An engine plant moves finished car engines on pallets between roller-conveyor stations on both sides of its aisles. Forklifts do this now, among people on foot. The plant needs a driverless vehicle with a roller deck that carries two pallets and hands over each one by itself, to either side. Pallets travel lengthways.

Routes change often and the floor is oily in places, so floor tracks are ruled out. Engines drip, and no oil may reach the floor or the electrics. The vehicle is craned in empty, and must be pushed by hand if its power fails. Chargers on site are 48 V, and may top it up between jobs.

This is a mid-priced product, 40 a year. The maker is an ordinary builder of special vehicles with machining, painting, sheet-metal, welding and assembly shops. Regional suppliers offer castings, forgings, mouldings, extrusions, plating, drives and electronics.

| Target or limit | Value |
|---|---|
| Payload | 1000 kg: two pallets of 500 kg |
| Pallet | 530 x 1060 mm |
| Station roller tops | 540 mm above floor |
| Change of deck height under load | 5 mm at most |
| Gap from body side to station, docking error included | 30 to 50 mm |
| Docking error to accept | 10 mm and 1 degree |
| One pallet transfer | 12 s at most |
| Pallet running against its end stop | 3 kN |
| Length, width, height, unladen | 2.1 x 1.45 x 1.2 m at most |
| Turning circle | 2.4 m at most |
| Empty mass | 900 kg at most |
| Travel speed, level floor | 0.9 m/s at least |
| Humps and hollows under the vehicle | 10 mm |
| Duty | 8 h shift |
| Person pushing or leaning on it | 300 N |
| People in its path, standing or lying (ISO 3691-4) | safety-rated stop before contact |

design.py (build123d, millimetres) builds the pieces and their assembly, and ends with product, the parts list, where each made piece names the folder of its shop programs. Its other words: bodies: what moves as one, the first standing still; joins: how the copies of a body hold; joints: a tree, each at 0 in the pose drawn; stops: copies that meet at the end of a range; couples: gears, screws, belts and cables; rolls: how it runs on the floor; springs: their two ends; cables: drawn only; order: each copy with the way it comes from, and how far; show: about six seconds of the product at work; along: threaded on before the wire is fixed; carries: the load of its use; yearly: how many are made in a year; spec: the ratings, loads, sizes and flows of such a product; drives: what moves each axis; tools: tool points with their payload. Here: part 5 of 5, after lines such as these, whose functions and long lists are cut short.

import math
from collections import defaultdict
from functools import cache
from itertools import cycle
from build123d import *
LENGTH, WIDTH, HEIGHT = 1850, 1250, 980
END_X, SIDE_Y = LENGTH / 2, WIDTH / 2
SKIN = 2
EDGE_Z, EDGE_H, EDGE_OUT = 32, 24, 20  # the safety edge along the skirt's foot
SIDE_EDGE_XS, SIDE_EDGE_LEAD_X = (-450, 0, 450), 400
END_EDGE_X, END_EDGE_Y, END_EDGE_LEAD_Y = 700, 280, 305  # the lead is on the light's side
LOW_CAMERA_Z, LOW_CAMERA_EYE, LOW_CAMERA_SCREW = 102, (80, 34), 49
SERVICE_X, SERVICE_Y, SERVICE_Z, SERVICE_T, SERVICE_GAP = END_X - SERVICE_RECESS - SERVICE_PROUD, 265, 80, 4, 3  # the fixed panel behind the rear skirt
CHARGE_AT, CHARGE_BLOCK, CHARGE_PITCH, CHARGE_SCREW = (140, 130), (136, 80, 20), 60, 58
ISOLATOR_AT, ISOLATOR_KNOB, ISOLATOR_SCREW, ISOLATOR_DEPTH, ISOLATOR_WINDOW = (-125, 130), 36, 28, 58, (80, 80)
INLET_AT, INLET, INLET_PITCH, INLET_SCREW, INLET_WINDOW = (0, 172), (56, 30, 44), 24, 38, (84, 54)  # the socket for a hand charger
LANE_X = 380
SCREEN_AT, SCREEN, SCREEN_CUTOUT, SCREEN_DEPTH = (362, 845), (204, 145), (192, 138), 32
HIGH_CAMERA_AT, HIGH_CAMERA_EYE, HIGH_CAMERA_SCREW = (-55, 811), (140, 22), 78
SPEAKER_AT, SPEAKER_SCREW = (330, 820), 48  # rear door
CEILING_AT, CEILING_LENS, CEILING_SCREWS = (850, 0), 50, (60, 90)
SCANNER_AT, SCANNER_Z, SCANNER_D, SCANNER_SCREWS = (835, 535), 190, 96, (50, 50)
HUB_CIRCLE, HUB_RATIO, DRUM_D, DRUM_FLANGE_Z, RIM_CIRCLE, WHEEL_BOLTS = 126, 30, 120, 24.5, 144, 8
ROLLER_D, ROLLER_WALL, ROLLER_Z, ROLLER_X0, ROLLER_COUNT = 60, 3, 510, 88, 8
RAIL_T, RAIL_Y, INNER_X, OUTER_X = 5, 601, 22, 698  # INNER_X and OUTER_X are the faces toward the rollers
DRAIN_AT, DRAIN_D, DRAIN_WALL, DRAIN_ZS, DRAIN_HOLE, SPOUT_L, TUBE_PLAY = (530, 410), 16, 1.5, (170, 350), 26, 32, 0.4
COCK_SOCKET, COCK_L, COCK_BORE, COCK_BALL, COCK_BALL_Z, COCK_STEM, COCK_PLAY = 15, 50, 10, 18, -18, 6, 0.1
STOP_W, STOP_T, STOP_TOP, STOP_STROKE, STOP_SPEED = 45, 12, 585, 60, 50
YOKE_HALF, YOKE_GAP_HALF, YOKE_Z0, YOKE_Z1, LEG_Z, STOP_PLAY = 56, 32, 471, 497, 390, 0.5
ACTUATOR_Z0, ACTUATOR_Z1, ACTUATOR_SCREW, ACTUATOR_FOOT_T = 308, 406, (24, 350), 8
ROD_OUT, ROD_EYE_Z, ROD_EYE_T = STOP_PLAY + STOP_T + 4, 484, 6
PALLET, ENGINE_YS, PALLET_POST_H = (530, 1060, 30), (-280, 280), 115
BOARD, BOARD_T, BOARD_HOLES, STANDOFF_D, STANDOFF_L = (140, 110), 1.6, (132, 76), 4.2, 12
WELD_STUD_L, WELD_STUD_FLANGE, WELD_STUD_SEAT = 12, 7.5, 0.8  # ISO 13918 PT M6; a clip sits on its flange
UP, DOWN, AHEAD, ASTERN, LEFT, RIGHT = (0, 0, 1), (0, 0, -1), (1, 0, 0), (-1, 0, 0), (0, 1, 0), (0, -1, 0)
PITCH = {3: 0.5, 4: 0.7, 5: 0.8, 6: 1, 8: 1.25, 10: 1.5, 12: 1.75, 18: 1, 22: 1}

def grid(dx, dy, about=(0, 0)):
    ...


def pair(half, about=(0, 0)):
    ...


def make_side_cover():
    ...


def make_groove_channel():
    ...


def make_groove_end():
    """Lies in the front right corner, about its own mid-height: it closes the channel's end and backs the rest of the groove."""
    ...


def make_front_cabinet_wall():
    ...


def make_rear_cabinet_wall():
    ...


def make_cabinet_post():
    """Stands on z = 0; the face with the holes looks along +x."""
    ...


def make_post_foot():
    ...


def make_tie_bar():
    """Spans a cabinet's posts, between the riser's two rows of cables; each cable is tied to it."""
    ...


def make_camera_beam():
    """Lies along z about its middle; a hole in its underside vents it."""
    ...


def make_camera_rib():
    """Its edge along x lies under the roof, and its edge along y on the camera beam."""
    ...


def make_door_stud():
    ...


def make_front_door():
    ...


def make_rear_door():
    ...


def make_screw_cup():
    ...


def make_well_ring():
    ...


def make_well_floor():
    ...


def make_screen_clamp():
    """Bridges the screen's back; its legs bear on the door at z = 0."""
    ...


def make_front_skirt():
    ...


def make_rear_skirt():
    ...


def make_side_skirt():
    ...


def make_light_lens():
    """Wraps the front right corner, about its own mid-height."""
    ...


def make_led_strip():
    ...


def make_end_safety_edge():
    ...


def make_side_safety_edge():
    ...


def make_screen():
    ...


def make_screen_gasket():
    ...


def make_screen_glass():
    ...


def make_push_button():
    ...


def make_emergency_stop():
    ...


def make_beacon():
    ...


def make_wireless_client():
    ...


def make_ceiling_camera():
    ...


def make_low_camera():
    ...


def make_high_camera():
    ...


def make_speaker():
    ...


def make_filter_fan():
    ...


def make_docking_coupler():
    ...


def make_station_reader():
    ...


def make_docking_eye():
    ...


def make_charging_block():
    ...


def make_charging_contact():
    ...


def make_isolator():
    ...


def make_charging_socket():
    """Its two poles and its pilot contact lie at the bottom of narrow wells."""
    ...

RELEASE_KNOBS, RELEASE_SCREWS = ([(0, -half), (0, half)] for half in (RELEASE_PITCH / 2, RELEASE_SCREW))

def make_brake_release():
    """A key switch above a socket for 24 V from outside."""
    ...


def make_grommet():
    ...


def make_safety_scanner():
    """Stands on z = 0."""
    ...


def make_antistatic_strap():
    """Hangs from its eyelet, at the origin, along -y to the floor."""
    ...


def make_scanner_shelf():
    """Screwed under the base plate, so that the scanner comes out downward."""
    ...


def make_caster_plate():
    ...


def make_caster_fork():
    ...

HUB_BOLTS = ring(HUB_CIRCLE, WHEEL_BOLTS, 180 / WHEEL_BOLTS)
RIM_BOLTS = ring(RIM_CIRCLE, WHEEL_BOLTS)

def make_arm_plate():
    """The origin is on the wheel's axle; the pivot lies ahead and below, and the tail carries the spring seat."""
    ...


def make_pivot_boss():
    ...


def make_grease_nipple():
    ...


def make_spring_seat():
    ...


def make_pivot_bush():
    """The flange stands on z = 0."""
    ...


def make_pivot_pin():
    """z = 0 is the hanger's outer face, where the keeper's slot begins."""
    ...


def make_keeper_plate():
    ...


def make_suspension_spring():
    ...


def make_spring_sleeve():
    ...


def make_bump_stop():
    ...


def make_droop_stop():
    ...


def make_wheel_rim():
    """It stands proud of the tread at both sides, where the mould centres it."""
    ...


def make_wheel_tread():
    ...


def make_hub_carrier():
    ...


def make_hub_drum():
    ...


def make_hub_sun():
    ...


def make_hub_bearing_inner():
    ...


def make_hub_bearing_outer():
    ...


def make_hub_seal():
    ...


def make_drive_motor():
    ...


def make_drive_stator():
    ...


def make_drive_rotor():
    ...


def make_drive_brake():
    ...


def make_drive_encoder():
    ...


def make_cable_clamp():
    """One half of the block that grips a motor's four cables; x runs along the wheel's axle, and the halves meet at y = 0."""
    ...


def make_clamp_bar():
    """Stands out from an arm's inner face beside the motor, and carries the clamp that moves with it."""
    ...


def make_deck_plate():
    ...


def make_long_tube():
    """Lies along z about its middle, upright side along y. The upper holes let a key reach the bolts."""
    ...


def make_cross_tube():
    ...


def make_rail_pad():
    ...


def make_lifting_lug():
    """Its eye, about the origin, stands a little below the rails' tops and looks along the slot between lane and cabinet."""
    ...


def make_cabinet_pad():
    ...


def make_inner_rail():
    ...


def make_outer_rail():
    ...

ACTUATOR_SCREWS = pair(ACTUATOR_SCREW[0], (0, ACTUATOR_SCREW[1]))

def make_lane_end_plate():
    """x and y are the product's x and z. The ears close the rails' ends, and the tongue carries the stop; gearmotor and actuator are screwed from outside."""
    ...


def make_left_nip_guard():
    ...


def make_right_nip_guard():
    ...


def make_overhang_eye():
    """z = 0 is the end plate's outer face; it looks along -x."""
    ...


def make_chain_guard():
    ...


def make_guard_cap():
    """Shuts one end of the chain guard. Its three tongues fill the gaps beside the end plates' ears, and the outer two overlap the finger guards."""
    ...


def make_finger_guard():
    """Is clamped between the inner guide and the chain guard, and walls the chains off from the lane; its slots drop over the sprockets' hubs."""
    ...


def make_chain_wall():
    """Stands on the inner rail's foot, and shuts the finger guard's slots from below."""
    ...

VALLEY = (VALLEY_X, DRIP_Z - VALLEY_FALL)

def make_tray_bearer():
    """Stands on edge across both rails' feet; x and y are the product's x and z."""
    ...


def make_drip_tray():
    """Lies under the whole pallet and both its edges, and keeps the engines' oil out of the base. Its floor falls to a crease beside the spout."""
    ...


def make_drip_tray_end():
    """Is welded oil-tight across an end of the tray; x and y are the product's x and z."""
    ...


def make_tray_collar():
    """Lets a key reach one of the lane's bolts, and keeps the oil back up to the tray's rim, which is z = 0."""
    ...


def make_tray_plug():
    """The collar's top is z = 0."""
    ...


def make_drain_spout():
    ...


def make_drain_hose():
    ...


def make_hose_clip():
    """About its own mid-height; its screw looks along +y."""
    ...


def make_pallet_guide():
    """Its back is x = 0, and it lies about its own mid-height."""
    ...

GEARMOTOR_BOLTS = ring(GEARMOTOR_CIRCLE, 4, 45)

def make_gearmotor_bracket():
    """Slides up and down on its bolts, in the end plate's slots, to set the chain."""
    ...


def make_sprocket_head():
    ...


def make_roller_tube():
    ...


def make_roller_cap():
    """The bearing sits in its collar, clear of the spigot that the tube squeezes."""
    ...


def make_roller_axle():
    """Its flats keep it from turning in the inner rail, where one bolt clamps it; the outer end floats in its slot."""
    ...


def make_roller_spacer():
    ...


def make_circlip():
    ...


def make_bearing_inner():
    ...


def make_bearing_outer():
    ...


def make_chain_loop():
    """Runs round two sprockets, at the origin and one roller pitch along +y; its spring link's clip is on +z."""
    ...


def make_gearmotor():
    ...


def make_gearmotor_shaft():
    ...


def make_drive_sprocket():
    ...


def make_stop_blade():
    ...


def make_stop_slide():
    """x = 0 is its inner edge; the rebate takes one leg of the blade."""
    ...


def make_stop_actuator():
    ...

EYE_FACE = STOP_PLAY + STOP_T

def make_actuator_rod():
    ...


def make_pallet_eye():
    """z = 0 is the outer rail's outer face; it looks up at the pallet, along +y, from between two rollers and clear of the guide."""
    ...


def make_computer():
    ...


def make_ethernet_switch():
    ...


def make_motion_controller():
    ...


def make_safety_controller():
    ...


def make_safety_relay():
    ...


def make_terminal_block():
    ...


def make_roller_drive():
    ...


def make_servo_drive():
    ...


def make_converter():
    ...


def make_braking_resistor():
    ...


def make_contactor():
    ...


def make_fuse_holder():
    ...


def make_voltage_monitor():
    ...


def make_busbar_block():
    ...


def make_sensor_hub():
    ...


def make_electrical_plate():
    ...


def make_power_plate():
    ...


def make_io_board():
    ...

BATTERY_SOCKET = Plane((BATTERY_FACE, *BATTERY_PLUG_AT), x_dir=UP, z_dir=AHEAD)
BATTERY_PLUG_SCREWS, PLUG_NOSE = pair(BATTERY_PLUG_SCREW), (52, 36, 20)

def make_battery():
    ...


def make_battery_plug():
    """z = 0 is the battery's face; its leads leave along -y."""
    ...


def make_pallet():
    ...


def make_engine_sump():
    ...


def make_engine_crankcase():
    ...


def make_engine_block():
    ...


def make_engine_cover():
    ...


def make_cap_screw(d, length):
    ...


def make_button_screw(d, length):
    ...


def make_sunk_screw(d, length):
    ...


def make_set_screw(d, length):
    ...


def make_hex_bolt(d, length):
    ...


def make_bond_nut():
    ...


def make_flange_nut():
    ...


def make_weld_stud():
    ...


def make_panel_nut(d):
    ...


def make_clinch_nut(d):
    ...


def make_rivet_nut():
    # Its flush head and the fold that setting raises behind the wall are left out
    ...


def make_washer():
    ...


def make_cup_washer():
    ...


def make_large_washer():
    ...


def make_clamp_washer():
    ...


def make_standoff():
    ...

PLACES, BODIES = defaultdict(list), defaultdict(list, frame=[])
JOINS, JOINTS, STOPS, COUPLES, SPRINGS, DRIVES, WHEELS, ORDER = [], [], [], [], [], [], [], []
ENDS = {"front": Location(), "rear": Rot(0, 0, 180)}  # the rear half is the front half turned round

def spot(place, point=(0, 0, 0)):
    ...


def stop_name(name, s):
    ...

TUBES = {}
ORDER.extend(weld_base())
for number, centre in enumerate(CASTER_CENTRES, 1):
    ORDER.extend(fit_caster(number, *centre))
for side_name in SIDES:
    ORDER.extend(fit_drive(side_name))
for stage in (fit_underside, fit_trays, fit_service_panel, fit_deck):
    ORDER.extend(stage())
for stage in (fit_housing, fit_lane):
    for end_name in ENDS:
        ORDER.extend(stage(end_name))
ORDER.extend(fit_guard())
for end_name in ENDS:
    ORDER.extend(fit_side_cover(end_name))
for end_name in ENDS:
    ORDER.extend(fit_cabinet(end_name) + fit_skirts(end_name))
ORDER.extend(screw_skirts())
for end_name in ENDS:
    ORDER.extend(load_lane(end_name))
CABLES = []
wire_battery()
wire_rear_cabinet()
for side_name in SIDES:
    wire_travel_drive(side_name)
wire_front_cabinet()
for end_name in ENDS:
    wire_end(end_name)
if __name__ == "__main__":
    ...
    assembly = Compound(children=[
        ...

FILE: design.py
        *[place * make_caster_plate() for place in PLACES["Caster plate"]],  # Caster plate
        *[place * make_caster_fork() for place in PLACES["Caster fork"]],  # Caster fork
        *[place * make_arm_plate() for place in PLACES["Arm plate"]],  # Arm plate
        *[place * make_pivot_boss() for place in PLACES["Pivot boss"]],  # Pivot boss
        *[place * make_spring_seat() for place in PLACES["Spring seat"]],  # Spring seat
        *[place * make_clamp_bar() for place in PLACES["Clamp bar"]],  # Clamp bar
        *[place * make_cable_clamp() for place in PLACES["Cable clamp"]],  # Cable clamp
        *[place * make_pivot_bush() for place in PLACES["Pivot bush"]],  # Pivot bush
        *[place * make_grease_nipple() for place in PLACES["Grease nipple"]],  # Grease nipple
        *[place * make_wheel_rim() for place in PLACES["Wheel rim"]],  # Wheel rim
        *[place * make_wheel_tread() for place in PLACES["Wheel tread"]],  # Wheel tread
        *[place * make_hub_drum() for place in PLACES["Hub drum"]],  # Hub drum
        *[place * make_hub_sun() for place in PLACES["Hub sun"]],  # Hub sun
        *[place * make_hub_carrier() for place in PLACES["Hub carrier"]],  # Hub carrier
        *[place * make_hub_bearing_inner() for place in PLACES["Hub bearing inner"]],  # Hub bearing inner
        *[place * make_hub_bearing_outer() for place in PLACES["Hub bearing outer"]],  # Hub bearing outer
        *[place * make_hub_seal() for place in PLACES["Hub seal"]],  # Hub seal
        *[place * make_drive_stator() for place in PLACES["Drive stator"]],  # Drive stator
        *[place * make_drive_rotor() for place in PLACES["Drive rotor"]],  # Drive rotor
        *[place * make_drive_motor() for place in PLACES["Drive motor"]],  # Drive motor
        *[place * make_drive_brake() for place in PLACES["Drive brake"]],  # Drive brake
        *[place * make_drive_encoder() for place in PLACES["Drive encoder"]],  # Drive encoder
        *[place * make_spring_sleeve() for place in PLACES["Spring sleeve"]],  # Spring sleeve
        *[place * make_bump_stop() for place in PLACES["Bump stop"]],  # Bump stop
        *[place * make_suspension_spring() for place in PLACES["Suspension spring"]],  # Suspension spring
        *[place * make_droop_stop() for place in PLACES["Droop stop"]],  # Droop stop
        *[place * make_pivot_pin() for place in PLACES["Pivot pin"]],  # Pivot pin
        *[place * make_keeper_plate() for place in PLACES["Keeper plate"]],  # Keeper plate
        *[place * make_large_washer() for place in PLACES["Large washer"]],  # Large washer
        *[place * make_power_plate() for place in PLACES["Power plate"]],  # Power plate
        *[place * make_servo_drive() for place in PLACES["Servo drive"]],  # Servo drive
        *[place * make_converter() for place in PLACES["Converter"]],  # Converter
        *[place * make_busbar_block() for place in PLACES["Busbar block"]],  # Busbar block
        *[place * make_fuse_holder() for place in PLACES["Fuse holder"]],  # Fuse holder
        *[place * make_contactor() for place in PLACES["Contactor"]],  # Contactor
        *[place * make_braking_resistor() for place in PLACES["Braking resistor"]],  # Braking resistor
        *[place * make_voltage_monitor() for place in PLACES["Voltage monitor"]],  # Voltage monitor
        *[place * make_battery() for place in PLACES["Battery"]],  # Battery
        *[place * make_battery_plug() for place in PLACES["Battery plug"]],  # Battery plug
        *[place * make_scanner_shelf() for place in PLACES["Scanner shelf"]],  # Scanner shelf
        *[place * make_safety_scanner() for place in PLACES["Safety scanner"]],  # Safety scanner
        *[place * make_antistatic_strap() for place in PLACES["Antistatic strap"]],  # Antistatic strap
        *[place * make_deck_plate() for place in PLACES["Deck plate"]],  # Deck plate
        *[place * make_long_tube() for place in PLACES["Long tube"]],  # Long tube
        *[place * make_cross_tube() for place in PLACES["Cross tube"]],  # Cross tube
        *[place * make_cabinet_pad() for place in PLACES["Cabinet pad"]],  # Cabinet pad
        *[place * make_rail_pad() for place in PLACES["Rail pad"]],  # Rail pad
        *[place * make_lifting_lug() for place in PLACES["Lifting lug"]],  # Lifting lug
        *[place * make_rivet_nut() for place in PLACES["Rivet nut"]],  # Rivet nut
        *[place * make_sensor_hub() for place in PLACES["Sensor hub"]],  # Sensor hub
        *[place * make_drip_tray() for place in PLACES["Drip tray"]],  # Drip tray
        *[place * make_drip_tray_end() for place in PLACES["Drip tray end"]],  # Drip tray end
        *[place * make_tray_bearer() for place in PLACES["Tray bearer"]],  # Tray bearer
        *[place * make_tray_plug() for place in PLACES["Tray plug"]],  # Tray plug
        *[place * make_tray_collar() for place in PLACES["Tray collar"]],  # Tray collar
        *[place * make_drain_spout() for place in PLACES["Drain spout"]],  # Drain spout
        *[place * make_drain_hose() for place in PLACES["Drain hose"]],  # Drain hose
        *[place * make_hose_clip() for place in PLACES["Hose clip"]],  # Hose clip
        *[place * make_front_cabinet_wall() for place in PLACES["Front cabinet wall"]],  # Front cabinet wall
        *[place * make_rear_cabinet_wall() for place in PLACES["Rear cabinet wall"]],  # Rear cabinet wall
        *[place * make_cabinet_post() for place in PLACES["Cabinet post"]],  # Cabinet post
        *[place * make_post_foot() for place in PLACES["Post foot"]],  # Post foot
        *[place * make_door_stud() for place in PLACES["Door stud"]],  # Door stud
        *[place * make_tie_bar() for place in PLACES["Tie bar"]],  # Tie bar
        *[place * make_camera_beam() for place in PLACES["Camera beam"]],  # Camera beam
        *[place * make_camera_rib() for place in PLACES["Camera rib"]],  # Camera rib
        *[place * make_side_cover() for place in PLACES["Side cover"]],  # Side cover
        *[place * make_groove_channel() for place in PLACES["Groove channel"]],  # Groove channel
        *[place * make_groove_end() for place in PLACES["Groove end"]],  # Groove end
        *[place * make_bond_nut() for place in PLACES["Bond nut"]],  # Bond nut
        *[place * make_weld_stud() for place in PLACES["Weld stud"]],  # Weld stud
        *[place * make_flange_nut() for place in PLACES["Flange nut"]],  # Flange nut
        *[place * make_filter_fan() for place in PLACES["Filter fan"]],  # Filter fan
        *[place * make_grommet() for place in PLACES["Grommet"]],  # Grommet
        *[place * make_docking_coupler() for place in PLACES["Docking coupler"]],  # Docking coupler
        *[place * make_station_reader() for place in PLACES["Station reader"]],  # Station reader
        *[place * make_docking_eye() for place in PLACES["Docking eye"]],  # Docking eye
        *[place * make_inner_rail() for place in PLACES["Inner rail"]],  # Inner rail
        *[place * make_outer_rail() for place in PLACES["Outer rail"]],  # Outer rail
        *[place * make_lane_end_plate() for place in PLACES["Lane end plate"]],  # Lane end plate
        *[place * make_chain_wall() for place in PLACES["Chain wall"]],  # Chain wall
        *[place * make_stop_blade() for place in PLACES["Stop blade"]],  # Stop blade
        *[place * make_actuator_rod() for place in PLACES["Actuator rod"]],  # Actuator rod
        *[place * make_stop_actuator() for place in PLACES["Stop actuator"]],  # Stop actuator
        *[place * make_stop_slide() for place in PLACES["Stop slide"]],  # Stop slide
        *[place * make_gearmotor() for place in PLACES["Gearmotor"]],  # Gearmotor
        *[place * make_gearmotor_shaft() for place in PLACES["Gearmotor shaft"]],  # Gearmotor shaft
        *[place * make_drive_sprocket() for place in PLACES["Drive sprocket"]],  # Drive sprocket
        *[place * make_gearmotor_bracket() for place in PLACES["Gearmotor bracket"]],  # Gearmotor bracket
        *[place * make_washer() for place in PLACES["Washer"]],  # Washer
        *[place * make_roller_tube() for place in PLACES["Roller tube"]],  # Roller tube
        *[place * make_sprocket_head() for place in PLACES["Sprocket head"]],  # Sprocket head
        *[place * make_roller_cap() for place in PLACES["Roller cap"]],  # Roller cap
        *[place * make_roller_axle() for place in PLACES["Roller axle"]],  # Roller axle
        *[place * make_bearing_inner() for place in PLACES["Bearing inner"]],  # Bearing inner
        *[place * make_bearing_outer() for place in PLACES["Bearing outer"]],  # Bearing outer
        *[place * make_roller_spacer() for place in PLACES["Roller spacer"]],  # Roller spacer
        *[place * make_circlip() for place in PLACES["Circlip"]],  # Circlip
        *[place * make_chain_loop() for place in PLACES["Chain loop"]],  # Chain loop
        *[place * make_pallet_eye() for place in PLACES["Pallet eye"]],  # Pallet eye
        *[place * make_overhang_eye() for place in PLACES["Overhang eye"]],  # Overhang eye
        *[place * make_left_nip_guard() for place in PLACES["Left nip guard"]],  # Left nip guard
        *[place * make_right_nip_guard() for place in PLACES["Right nip guard"]],  # Right nip guard
        *[place * make_pallet_guide() for place in PLACES["Pallet guide"]],  # Pallet guide
        *[place * make_chain_guard() for place in PLACES["Chain guard"]],  # Chain guard
        *[place * make_finger_guard() for place in PLACES["Finger guard"]],  # Finger guard
        *[place * make_guard_cap() for place in PLACES["Guard cap"]],  # Guard cap
        *[place * make_electrical_plate() for place in PLACES["Electrical plate"]],  # Electrical plate
        *[place * make_standoff() for place in PLACES["Standoff"]],  # Standoff
        *[place * make_io_board() for place in PLACES["IO board"]],  # IO board
        *[place * make_roller_drive() for place in PLACES["Roller drive"]],  # Roller drive
        *[place * make_terminal_block() for place in PLACES["Terminal block"]],  # Terminal block
        *[place * make_safety_controller() for place in PLACES["Safety controller"]],  # Safety controller
        *[place * make_safety_relay() for place in PLACES["Safety relay"]],  # Safety relay
        *[place * make_motion_controller() for place in PLACES["Motion controller"]],  # Motion controller
        *[place * make_ethernet_switch() for place in PLACES["Ethernet switch"]],  # Ethernet switch
        *[place * make_computer() for place in PLACES["Computer"]],  # Computer
        *[place * make_ceiling_camera() for place in PLACES["Ceiling camera"]],  # Ceiling camera
        *[place * make_beacon() for place in PLACES["Beacon"]],  # Beacon
        *[place * make_wireless_client() for place in PLACES["Wireless client"]],  # Wireless client
        *[place * make_front_door() for place in PLACES["Front door"]],  # Front door
        *[place * make_well_ring() for place in PLACES["Well ring"]],  # Well ring
        *[place * make_screw_cup() for place in PLACES["Screw cup"]],  # Screw cup
        *[place * make_cup_washer() for place in PLACES["Cup washer"]],  # Cup washer
        *[place * make_well_floor() for place in PLACES["Well floor"]],  # Well floor
        *[place * make_emergency_stop() for place in PLACES["Emergency stop"]],  # Emergency stop
        *[place * make_high_camera() for place in PLACES["High camera"]],  # High camera
        *[place * make_screen_gasket() for place in PLACES["Screen gasket"]],  # Screen gasket
        *[place * make_screen() for place in PLACES["Screen"]],  # Screen
        *[place * make_screen_glass() for place in PLACES["Screen glass"]],  # Screen glass
        *[place * make_screen_clamp() for place in PLACES["Screen clamp"]],  # Screen clamp
        *[place * make_push_button() for place in PLACES["Push button"]],  # Push button
        *[place * make_front_skirt() for place in PLACES["Front skirt"]],  # Front skirt
        *[place * make_light_lens() for place in PLACES["Light lens"]],  # Light lens
        *[place * make_led_strip() for place in PLACES["LED strip"]],  # LED strip
        *[place * make_end_safety_edge() for place in PLACES["End safety edge"]],  # End safety edge
        *[place * make_low_camera() for place in PLACES["Low camera"]],  # Low camera
        *[place * make_side_skirt() for place in PLACES["Side skirt"]],  # Side skirt
        *[place * make_side_safety_edge() for place in PLACES["Side safety edge"]],  # Side safety edge
        *[place * make_rear_door() for place in PLACES["Rear door"]],  # Rear door
        *[place * make_speaker() for place in PLACES["Speaker"]],  # Speaker
        *[place * make_rear_skirt() for place in PLACES["Rear skirt"]],  # Rear skirt
        *[place * make_isolator() for place in PLACES["Isolator"]],  # Isolator
        *[place * make_brake_release() for place in PLACES["Brake release"]],  # Brake release
        *[place * make_charging_socket() for place in PLACES["Charging socket"]],  # Charging socket
        *[place * make_charging_block() for place in PLACES["Charging block"]],  # Charging block
        *[place * make_charging_contact() for place in PLACES["Charging contact"]],  # Charging contact
        *[place * make_pallet() for place in PLACES["Pallet"]],  # Pallet
        *[place * make_engine_crankcase() for place in PLACES["Engine crankcase"]],  # Engine crankcase
        *[place * make_engine_sump() for place in PLACES["Engine sump"]],  # Engine sump
        *[place * make_engine_block() for place in PLACES["Engine block"]],  # Engine block
        *[place * make_engine_cover() for place in PLACES["Engine cover"]],  # Engine cover
        *[place * make_hex_bolt(12, 20) for place in PLACES["Hex bolt M12x20"]],  # Hex bolt M12x20
        *[place * make_hex_bolt(10, 20) for place in PLACES["Hex bolt M10x20"]],  # Hex bolt M10x20
        *[place * make_cap_screw(10, 25) for place in PLACES["Cap screw M10x25"]],  # Cap screw M10x25
        *[place * make_clamp_washer() for place in PLACES["Clamp washer"]],  # Clamp washer
        *[place * make_cap_screw(8, 25) for place in PLACES["Cap screw M8x25"]],  # Cap screw M8x25
        *[place * make_cap_screw(6, 20) for place in PLACES["Cap screw M6x20"]],  # Cap screw M6x20
        *[place * make_cap_screw(8, 60) for place in PLACES["Cap screw M8x60"]],  # Cap screw M8x60
        *[place * make_cap_screw(6, 16) for place in PLACES["Cap screw M6x16"]],  # Cap screw M6x16

        *[place * make_cap_screw(10, 180) for place in PLACES["Cap screw M10x180"]],  # Cap screw M10x180
        *[place * make_cap_screw(4, 8) for place in PLACES["Cap screw M4x8"]],  # Cap screw M4x8
        *[place * make_cap_screw(8, 16) for place in PLACES["Cap screw M8x16"]],  # Cap screw M8x16
        *[place * make_cap_screw(5, 10) for place in PLACES["Cap screw M5x10"]],  # Cap screw M5x10
        *[place * make_cap_screw(5, 8) for place in PLACES["Cap screw M5x8"]],  # Cap screw M5x8
        *[place * make_cap_screw(4, 6) for place in PLACES["Cap screw M4x6"]],  # Cap screw M4x6
        *[place * make_cap_screw(12, 25) for place in PLACES["Cap screw M12x25"]],  # Cap screw M12x25
        *[place * make_button_screw(6, 16) for place in PLACES["Button screw M6x16"]],  # Button screw M6x16
        *[place * make_clinch_nut(4) for place in PLACES["Clinch nut M4"]],  # Clinch nut M4
        *[place * make_cap_screw(10, 16) for place in PLACES["Cap screw M10x16"]],  # Cap screw M10x16
        *[place * make_button_screw(4, 8) for place in PLACES["Button screw M4x8"]],  # Button screw M4x8
        *[place * make_panel_nut(18) for place in PLACES["Panel nut M18"]],  # Panel nut M18
        *[place * make_cap_screw(6, 30) for place in PLACES["Cap screw M6x30"]],  # Cap screw M6x30
        *[place * make_button_screw(8, 20) for place in PLACES["Button screw M8x20"]],  # Button screw M8x20
        *[place * make_set_screw(6, 8) for place in PLACES["Set screw M6x8"]],  # Set screw M6x8
        *[place * make_sunk_screw(5, 12) for place in PLACES["Sunk screw M5x12"]],  # Sunk screw M5x12
        *[place * make_clinch_nut(5) for place in PLACES["Clinch nut M5"]],  # Clinch nut M5
        *[place * make_button_screw(5, 12) for place in PLACES["Button screw M5x12"]],  # Button screw M5x12
        *[place * make_button_screw(5, 8) for place in PLACES["Button screw M5x8"]],  # Button screw M5x8
        *[place * make_cap_screw(3, 6) for place in PLACES["Cap screw M3x6"]],  # Cap screw M3x6
        *[place * make_cap_screw(3, 16) for place in PLACES["Cap screw M3x16"]],  # Cap screw M3x16
        *[place * make_button_screw(5, 10) for place in PLACES["Button screw M5x10"]],  # Button screw M5x10
        *[place * make_panel_nut(22) for place in PLACES["Panel nut M22"]],  # Panel nut M22
        *[place * make_button_screw(8, 16) for place in PLACES["Button screw M8x16"]],  # Button screw M8x16
        *[place * make_button_screw(4, 10) for place in PLACES["Button screw M4x10"]],  # Button screw M4x10
        *[place * make_button_screw(8, 14) for place in PLACES["Button screw M8x14"]],  # Button screw M8x14
        *[place * make_button_screw(6, 8) for place in PLACES["Button screw M6x8"]],  # Button screw M6x8
        *[place * make_cap_screw(5, 20) for place in PLACES["Cap screw M5x20"]],  # Cap screw M5x20
        *[place * make_cap_screw(5, 45) for place in PLACES["Cap screw M5x45"]],  # Cap screw M5x45
        *[place * make_sunk_screw(5, 50) for place in PLACES["Sunk screw M5x50"]],  # Sunk screw M5x50
        *[place * make_sunk_screw(6, 20) for place in PLACES["Sunk screw M6x20"]],  # Sunk screw M6x20
        *[place * make_hex_bolt(8, 25) for place in PLACES["Hex bolt M8x25"]],  # Hex bolt M8x25
    ])

YELLOW, BLACK, ZINC, DARK = "#e8a400 paint", "black paint", "zinc steel", "black plastic"
S235, S355, DC01, C45 = "mild steel S235", "structural steel S355", "steel DC01", "steel C45"
MADE = [
    (S235, BLACK, ["Tray", "Battery pad", "Service panel", "Scanner shelf", "Skirt bracket", "Deck plate", "Gearmotor bracket", "Drain pipe", "Clamp bar"]),
    (S355, BLACK, ["Base plate", "Long beam", "End beam", "Cross beam", "Outrigger", "Caster pad", "Arm hanger", "Hanger pad", "Deck post", "Spring cap", "Arm plate", "Pivot boss", "Spring seat", "Long tube", "Cross tube", "Rail pad", "Lifting lug", "Cabinet pad"]),
    (DC01, BLACK, ["Slot liner", "Cable duct", "Finger guard", "Left nip guard", "Right nip guard", "Guard cap"]),
    (DC01, YELLOW, ["Side cover", "Front cabinet wall", "Rear cabinet wall", "Front door", "Rear door", "Well floor", "Front skirt", "Rear skirt", "Side skirt"]),
    (S235, YELLOW, ["Groove channel", "Groove end", "Cabinet post", "Post foot", "Door stud", "Screw cup", "Well ring", "Tie bar"]),
    (S235, ZINC, ["Keeper plate", "Spring sleeve", "Inner rail", "Outer rail", "Chain wall", "Tray bearer", "Roller tube", "Tray collar", "Drain spout"]),
    (S355, ZINC, ["Lane end plate", "Sprocket head"]),
    (DC01, ZINC, ["Chain guard", "Drip tray", "Drip tray end"]),
    ("free-cutting steel 11SMnPb30", ZINC, ["Roller cap", "Roller spacer"]),
    (C45, "blackened steel", ["Roller axle", "Drive sprocket"]),
    (C45, "steel", ["Pivot pin"]),
    (S355, "#5a5c60 paint", ["Stop blade"]),
    ("galvanised steel DX51D", ZINC, ["Screen clamp"]),
    ("aluminium 6061-T6", "aluminium", ["Power plate", "Electrical plate", "Wheel rim"]),
    ("phosphor bronze", "bronze", ["Pivot bush", "Stop slide"]),
    ("spring steel", "blackened steel", ["Suspension spring"]),
    ("cast polyurethane", "#e0561c plastic", ["Wheel tread"]),
    ("acetal (POM)", DARK, ["Pallet guide", "Battery runner", "Cable clamp"]),
    ("acrylic", "white plastic", ["Light lens"]),
    ("FR4", "green plastic", ["IO board"]),
    (S235, YELLOW, ["Camera beam", "Camera rib"]),
]


def bought(name, finish, grams, material="steel", **more):
    return {"bought": name, "finish": finish, "material": material, "grams": grams, **more}


def tapped(d, points, z0, z1):
    return [{"male": False, "d": d, "pitch": PITCH[d], "from": [x, y, z0], "to": [x, y, z1]} for x, y in points]


def threaded(d, z0, z1):
    return [{"male": True, "d": d, "pitch": PITCH[d], "from": [0, 0, z0], "to": [0, 0, z1]}]


def rail_threads(*holes_at):
    """M5 holes in a safety edge's aluminium rail, each from a point on its back along a direction."""
    return [{"male": False, "d": 5, "pitch": PITCH[5], "from": start, "to": list(Vector(start) + Vector(along) * 10)} for start, along in holes_at]


COCK = "quarter-turn ball drain cock DN 10 with PTFE seats and a cutting-ring union for 16 mm tube"
CASTER = "twin-wheel swivel caster 125 mm, polyurethane, 700 kg"
HUB = "planetary gearbox wheel hub 30:1, 210 N m, 800 kg"
SERVO_MOTOR = "brushless servo motor 48 V 1 kW 3000 rpm with 24 V brake and two-output safety encoder"
LANE_MOTOR = "brushless gear motor 48 V 200 W 50:1 with brake and Hall sensors"
ACTUATOR = "self-locking linear actuator 24 V 20 W 200 N, 60 mm stroke, with end switches"
TOUCHSCREEN = "7 inch touchscreen 24 V 8 W"
CHARGER = "charging contact plate, two poles, 100 A"
ENGINE = "four-cylinder car engine"
STANDARDS = {"Cap screw": "ISO4762", "Button screw": "ISO7380", "Sunk screw": "ISO10642", "Set screw": "ISO4026", "Hex bolt": "ISO4017"}
LANE_LOAD, STOP_KNOCK = 500, 3000  # kg on a lane; N of a pallet that runs against its stop


def feed(turn):
    """Both lanes' rollers turn, and carry their pallets toward opposite sides."""
    carried = math.radians(turn) * ROLLER_D / 2
    return {"front lane": turn, "rear lane": turn, "front pallet": carried, "rear pallet": -carried}


def set_stops(height):
    return {stop_name(name, s): height for name in ENDS for s in (-1, 1)}


product = {
    "name": "Two-lane roller-deck AGV",
    "yearly": 40,
    "pieces": {
        **{name: {"folder": name.lower().replace(" ", "_"), "material": material, "finish": finish} for material, finish, names in MADE for name in names},
        **{name: {"bought": f"{standard} {name.split()[-1]}", "finish": "blackened steel" if kind == "Button screw" else ZINC} for name in PLACES for kind, standard in STANDARDS.items() if name.startswith(kind)},
        "Dowel": {"bought": "ISO2338 6x16"},
        "Hanger dowel": {"bought": "ISO2338 8x20"},
        "Clinch nut M4": {"bought": "CLINCH M4"},
        "Clinch nut M5": {"bought": "CLINCH M5"},
        "Washer": {"bought": "ISO7089 M8"},
        "Bond nut": {"bought": "ISO4032 M6"},
        "Standoff": {"bought": f"STANDOFF M3x{STANDOFF_L}"},
        "Bearing inner": {"bought": "BEARING 6204"},
        "Bearing outer": {"bought": "BEARING 6204"},
        "Large washer": bought("large washer ISO 7093 M10", ZINC, 12),
        "Clamp washer": bought("hardened clamping washer DIN 6340 M10", ZINC, 16),
        "Cup washer": bought("large washer ISO 7093 M8", "blackened steel", 6),
        "Circlip": bought("circlip DIN 471 20 x 1.2", "blackened steel", 1.3, "spring steel", flexible=True),
        "Tray plug": bought("push-in plug for a 20 mm bore, NBR", "black rubber", 4, "rubber NBR"),
        "Drain hose": bought("oil hose 16 x 23, NBR, 100 long", "black rubber", 28, "rubber NBR"),
        "Hose clip": bought("worm-drive hose clip DIN 3017, 16 to 25", ZINC, 12),
        "Drain cock": bought(COCK, "nickel", 100, "brass"),
        "Cock ball": bought(COCK, "nickel", 30, "brass"),
        "Weld stud": bought("capacitor-discharge weld stud ISO 13918 M6 x 12", "copper", 2.6, threads=threaded(6, 1, WELD_STUD_L)),
        "Flange nut": bought("serrated flange nut DIN 6923 M6", ZINC, 3.3, threads=tapped(6, [(0, 0)], 0, 6)),
        **{f"Cable clip D{d}": bought(f"rubber-lined P-clip DIN 3016, {d} x 15", ZINC, 3 + d / 2) for d in (4, 6, 9)},
        "Duct trim": bought("rubber edge clip with a steel core for 1.5 mm sheet, 100 long", "black rubber", 8, "rubber"),
        "Lead grommet": bought("rubber grommet for a 20 mm hole in 5 mm plate", "black rubber", 3, "rubber"),
        "Weld nut": bought("hexagon weld nut DIN 929 M8", BLACK, 5.3, threads=tapped(8, [(0, 0)], -0.9, 5.6)),
        "Rivet nut": bought("blind rivet nut M6, knurled, flush head", ZINC, 3, threads=tapped(6, [(0, 0)], -4, -12)),
        "Grease nipple": bought("grease nipple DIN 71412 A M6", ZINC, 2.5, threads=threaded(6, 0, -6)),
        "Screen gasket": bought("EPDM foam panel gasket for a 7 inch screen, 2 thick", "black rubber", 1, "foam"),
        "Edge trim": bought("rubber edge trim for 5 mm plate, 0.66 m", "black rubber", 20, "rubber"),
        "Antistatic strap": bought("conductive rubber antistatic strap with eyelet", "black rubber", 5, "rubber"),
        "Panel nut M18": bought("panel nut M18 x 1", "nickel", 8, "brass", threads=tapped(18, [(0, 0)], 0, 4)),
        "Panel nut M22": bought("panel nut M22 x 1", "nickel", 10, "brass", threads=tapped(22, [(0, 0)], 0, 4)),
        "Bump stop": bought("rubber hollow buffer 30 x 15.5 x 86", "black rubber", 50, "rubber"),
        "Droop stop": bought("rubber buffer ring 30 x 15.5 x 7", "black rubber", 4, "rubber"),
        "Grommet": bought("rubber grommet for a 50 mm hole", "black rubber", 8, "rubber"),
        "Chain loop": bought("roller chain 10B-1, 34 links", "blackened steel", 510),
        "Caster plate": bought(CASTER, ZINC, 1600),
        "Caster fork": bought(CASTER, ZINC, 1800),
        "Caster wheel": bought(CASTER, "#e0561c plastic", 1600),
        "Hub carrier": bought(HUB, "blackened steel", 3600, threads=tapped(8, HUB_BOLTS, 0, 11)),
        "Hub drum": bought(HUB, "blackened steel", 3300, threads=tapped(8, RIM_BOLTS, DRUM_FLANGE_Z, 12.5)),
        "Hub sun": bought(HUB, "steel", 270),
        "Hub bearing inner": bought(HUB, "steel", 70),
        "Hub bearing outer": bought(HUB, "steel", 80),
        "Hub seal": bought(HUB, "black rubber", 20, "rubber"),
        "Drive motor": bought(SERVO_MOTOR, BLACK, 900, "aluminium"),
        "Drive stator": bought(SERVO_MOTOR, "copper", 1500),
        "Drive rotor": bought(SERVO_MOTOR, "steel", 1150),
        "Drive brake": bought(SERVO_MOTOR, "dark grey paint", 800),
        "Drive encoder": bought(SERVO_MOTOR, DARK, 150, "PA6"),
        "Gearmotor": bought(LANE_MOTOR, "grey paint", 5200, "aluminium", threads=tapped(8, GEARMOTOR_BOLTS, 0, -16)),
        "Gearmotor shaft": bought(LANE_MOTOR, "steel", 430),
        "Stop actuator": bought(ACTUATOR, BLACK, 520, "aluminium", threads=tapped(5, ACTUATOR_SCREWS, 0, ACTUATOR_FOOT_T)),
        "Actuator rod": bought(ACTUATOR, "stainless steel", 100, threads=tapped(6, [(0, ROD_EYE_Z)], EYE_FACE, EYE_FACE + ROD_EYE_T)),
        "Battery": bought("LiFePO4 battery pack 48 V 100 Ah with BMS, 150 A fuse, protection, thermistors and a touch-proof socket", "#2a4a8a paint", 55000,
                          threads=[{"male": False, "d": 4, "pitch": PITCH[4], "from": list(spot(Location(BATTERY_SOCKET), (x, y, 0))), "to": list(spot(Location(BATTERY_SOCKET), (x, y, -9)))} for x, y in BATTERY_PLUG_SCREWS]),
        "Battery plug": bought("keyed battery plug 48 V 160 A, touch-proof, with two CAN contacts", "grey plastic", 350, "PA6"),
        "Brake release": bought("key change-over switch 24 V 4 A, three poles, with a socket for an outside supply", DARK, 180, "PA6", threads=tapped(5, RELEASE_SCREWS, -SERVICE_T, -SERVICE_T - 10)),
        "Isolator": bought("battery isolator switch 48 V 150 A", "#c0281e plastic", 300, "PA6", threads=tapped(5, pair(ISOLATOR_SCREW), -SERVICE_T, -SERVICE_T - 10)),
        "Charging block": bought(CHARGER, DARK, 200, "PA6", threads=tapped(5, pair(CHARGE_SCREW), 0, 10)),
        "Charging contact": bought(CHARGER, "copper", 110, "copper"),
        "Charging socket": bought("touch-proof charging socket 48 V 80 A with a pilot contact", "grey plastic", 110, "PA6", threads=tapped(5, pair(INLET_SCREW), -SERVICE_T, -SERVICE_T - 10)),
        "Voltage monitor": bought("DC voltage monitoring relay 0 to 100 V with fused inputs, 24 V 2 W", "grey plastic", 150, "PA6"),
        "Fuse holder": bought("fuse holder 80 V with 125 A main fuse, 100 A and 63 A charging fuses and 15 A converter fuse", DARK, 280, "PA6"),
        "Contactor": bought("DC contactor 48 V 150 A, 24 V coil, with mirror contact and precharge", DARK, 550, "PA6"),
        "Busbar block": bought("two-pole busbar block 48 V 150 A with branch fuses, 2 x 40 A and 2 x 10 A", "#c0281e plastic", 700, "PA6"),
        "Servo drive": bought("servo drive 48 V 30 A, 75 A peak, CANopen, safe torque off, brake output with its own supply", BLACK, 1100, "aluminium"),
        "Braking resistor": bought("braking resistor 2 ohm 200 W", "aluminium", 450, "aluminium"),
        "Converter": bought("DC/DC converter 48 V to 24 V 500 W", "aluminium", 1200, "aluminium"),
        "Roller drive": bought("brushless motor drive 48 V 10 A, CANopen, brake output with its own supply", BLACK, 450, "aluminium"),
        "Computer": bought("fanless industrial computer 24 V 40 W", "aluminium", 2200, "aluminium"),
        "Ethernet switch": bought("12-port Ethernet switch 24 V 8 W with passive PoE", "#2a4a8a paint", 700),
        "Motion controller": bought("AGV motion controller 24 V 6 W, CANopen", "dark grey paint", 500, "aluminium"),
        "Safety controller": bought("safety controller 24 V 6 W, PL e, with two safe encoder inputs", "#e8d000 plastic", 500, "PC"),
        "Safety relay": bought("two-channel safety relay 24 V 2 W, PL e, four force-guided 6 A paths and a feedback contact", "#e8d000 plastic", 250, "PC"),
        "Terminal block": bought("fused terminal block 24 V 20 A", "grey plastic", 350, "PA6"),
        "Sensor hub": bought("CANopen sensor hub 24 V 1 W, 8 x M8", DARK, 150, "PA6"),
        "Safety scanner": bought("safety laser scanner 275 degrees 24 V 4 W, switched fields", DARK, 700, "aluminium", threads=tapped(5, grid(*SCANNER_SCREWS), 0, 9)),
        "Ceiling camera": bought("ceiling navigation camera 80 x 60 degrees, 24 V 29 W", BLACK, 900, "aluminium", threads=tapped(5, grid(*CEILING_SCREWS), -SKIN, -12)),
        "Low camera": bought("short-range depth camera 24 V 6.4 W with zone outputs", BLACK, 449, "aluminium", threads=tapped(4, pair(LOW_CAMERA_SCREW), -SKIN, -11)),
        "High camera": bought("compact depth camera 24 V 4 W", BLACK, 300, "aluminium", threads=tapped(4, pair(HIGH_CAMERA_SCREW), -SKIN, -11)),
        "Screen": bought(TOUCHSCREEN, DARK, 600, "ABS", threads=tapped(4, pair(37.5), -SCREEN_DEPTH - SKIN, 10 - SCREEN_DEPTH - SKIN)),
        "Screen glass": bought(TOUCHSCREEN, "#8fb0dc plastic", 50, "glass"),
        "Push button": bought("illuminated push button 22 mm 24 V", "#f4eeb8 plastic", 35, "PC", threads=threaded(22, 0, -22)),
        "Emergency stop": bought("emergency stop button 22 mm, 60 mm mushroom, two NC contacts 24 V", "#7a1010 plastic", 90, "PC", threads=threaded(22, 0, -22)),
        "Beacon": bought("LED beacon 24 V 3 W", "white plastic", 180, "PC", threads=threaded(22, 0, -20)),
        "Wireless client": bought("wireless client with antenna 24 V 2 W", "#8a9484 plastic", 80, "PC", threads=threaded(22, 0, -20)),
        "Speaker": bought("voice alarm speaker 24 V 5 W", DARK, 250, "ABS", threads=tapped(4, pair(SPEAKER_SCREW), -SKIN, -11)),
        "Filter fan": bought("filter fan 60 mm 24 V 2 W", DARK, 120, "ABS"),
        "Docking coupler": bought("optical docking transceiver 24 V 1 W", "#3c0c10 plastic", 40, "PC"),
        "Station reader": bought("RFID station reader M18 24 V 1 W", DARK, 45, "PA6", threads=threaded(18, 0, -36)),
        "Docking eye": bought("photoelectric sensor M18 24 V 0.5 W", DARK, 30, "PA6", threads=threaded(18, 0, -36)),
        "Pallet eye": bought("right-angle photoelectric sensor M18 24 V 0.5 W", DARK, 35, "PA6", threads=threaded(18, 14, -RAIL_T)),
        "Overhang eye": bought("through-beam photoelectric sensor 24 V 0.5 W, sender or receiver", DARK, 15, "PA6"),
        "LED strip": bought("flexible LED strip 30 wide, 24 V 3 W, self-adhesive", "white plastic", 25, "PVC"),
        "End safety edge": bought("safety edge switch 24 V on aluminium rail, 1.8 m, bent to order", "black rubber", 1200, "aluminium",
                                  threads=rail_threads(*[([END_EDGE_X, s * SIDE_Y, 0], (0, s, 0)) for s in (-1, 1)], *[([END_X, s * END_EDGE_Y, 0], AHEAD) for s in (-1, 1)])),
        "Side safety edge": bought("safety edge switch 24 V on aluminium rail, 1.16 m", "black rubber", 750, "aluminium", threads=rail_threads(*[([x, -SIDE_Y, 0], RIGHT) for x in SIDE_EDGE_XS])),
        "Pallet": bought("pallet for two engines", "aluminium", 50000, "aluminium", prop=True),
        "Engine crankcase": bought(ENGINE, "aluminium", 50000, "aluminium", prop=True),
        "Engine block": bought(ENGINE, "#202226 paint", 80000, "cast iron", prop=True),
        "Engine sump": bought(ENGINE, BLACK, 5000, prop=True),
        "Engine cover": bought(ENGINE, "#55585e paint", 5000, "aluminium", prop=True),
    },
    "bodies": dict(BODIES),
    "joins": JOINS,
    "joints": JOINTS,
    "stops": STOPS,
    "couples": COUPLES,
    "springs": SPRINGS,
    "drives": DRIVES,
    "rolls": {"along": AHEAD, "wheels": WHEELS},  # it also steers and turns on the spot, by driving its two wheels apart
    "carries": [{"on": tubes[1:-1], "newtons": LANE_LOAD * 9.81} for tubes in TUBES.values()],
    "tools": [{"on": f"Outer rail-{k}", "at": list(spot(end, (LANE_X, 0, ROLLER_Z + ROLLER_D / 2))), "payload_kg": LANE_LOAD} for k, end in enumerate(ENDS.values(), 1)],
    "cables": CABLES,
    "order": ORDER,
    "show": [
        {"move": {"roll": 700}, "seconds": 1.3},
        {"move": set_stops(-STOP_STROKE), "seconds": 0.7},
        {"move": feed(480), "seconds": 1},
        {"move": feed(-480), "seconds": 1.6},
        {"move": feed(0), "seconds": 1},
        {"move": set_stops(0), "seconds": 0.7},
        {"move": {"roll": 0}, "seconds": 1.2},
    ],
    "spec": {
        "size": [LENGTH + 2 * EDGE_OUT, WIDTH + 2 * EDGE_OUT, None],
        "grams": 700000,  # the empty mass is an estimate
        "volts": 48,
        "run_hours": 8,
        "flows": [{"of": "oil", "bar": 0, "in": list(spot(end, (*DRAIN_AT, VALLEY[1] - 5))), "out": list(spot(end, (*DRAIN_AT, DRAIN_ZS[0] - COCK_L + 3))),
                   "open": {f"{name} drain": 90}, "shut": {f"{name} drain": 0}, "bore": 8} for name, end in ENDS.items()],
        "loads": [{"on": "Stop blade-1", "newtons": STOP_KNOCK, "way": RIGHT, "at": [LANE_X, STOP_PLAY + STOP_T - RAIL_Y, ROLLER_Z + (ROLLER_D + PALLET[2]) / 2]}],
    },
}
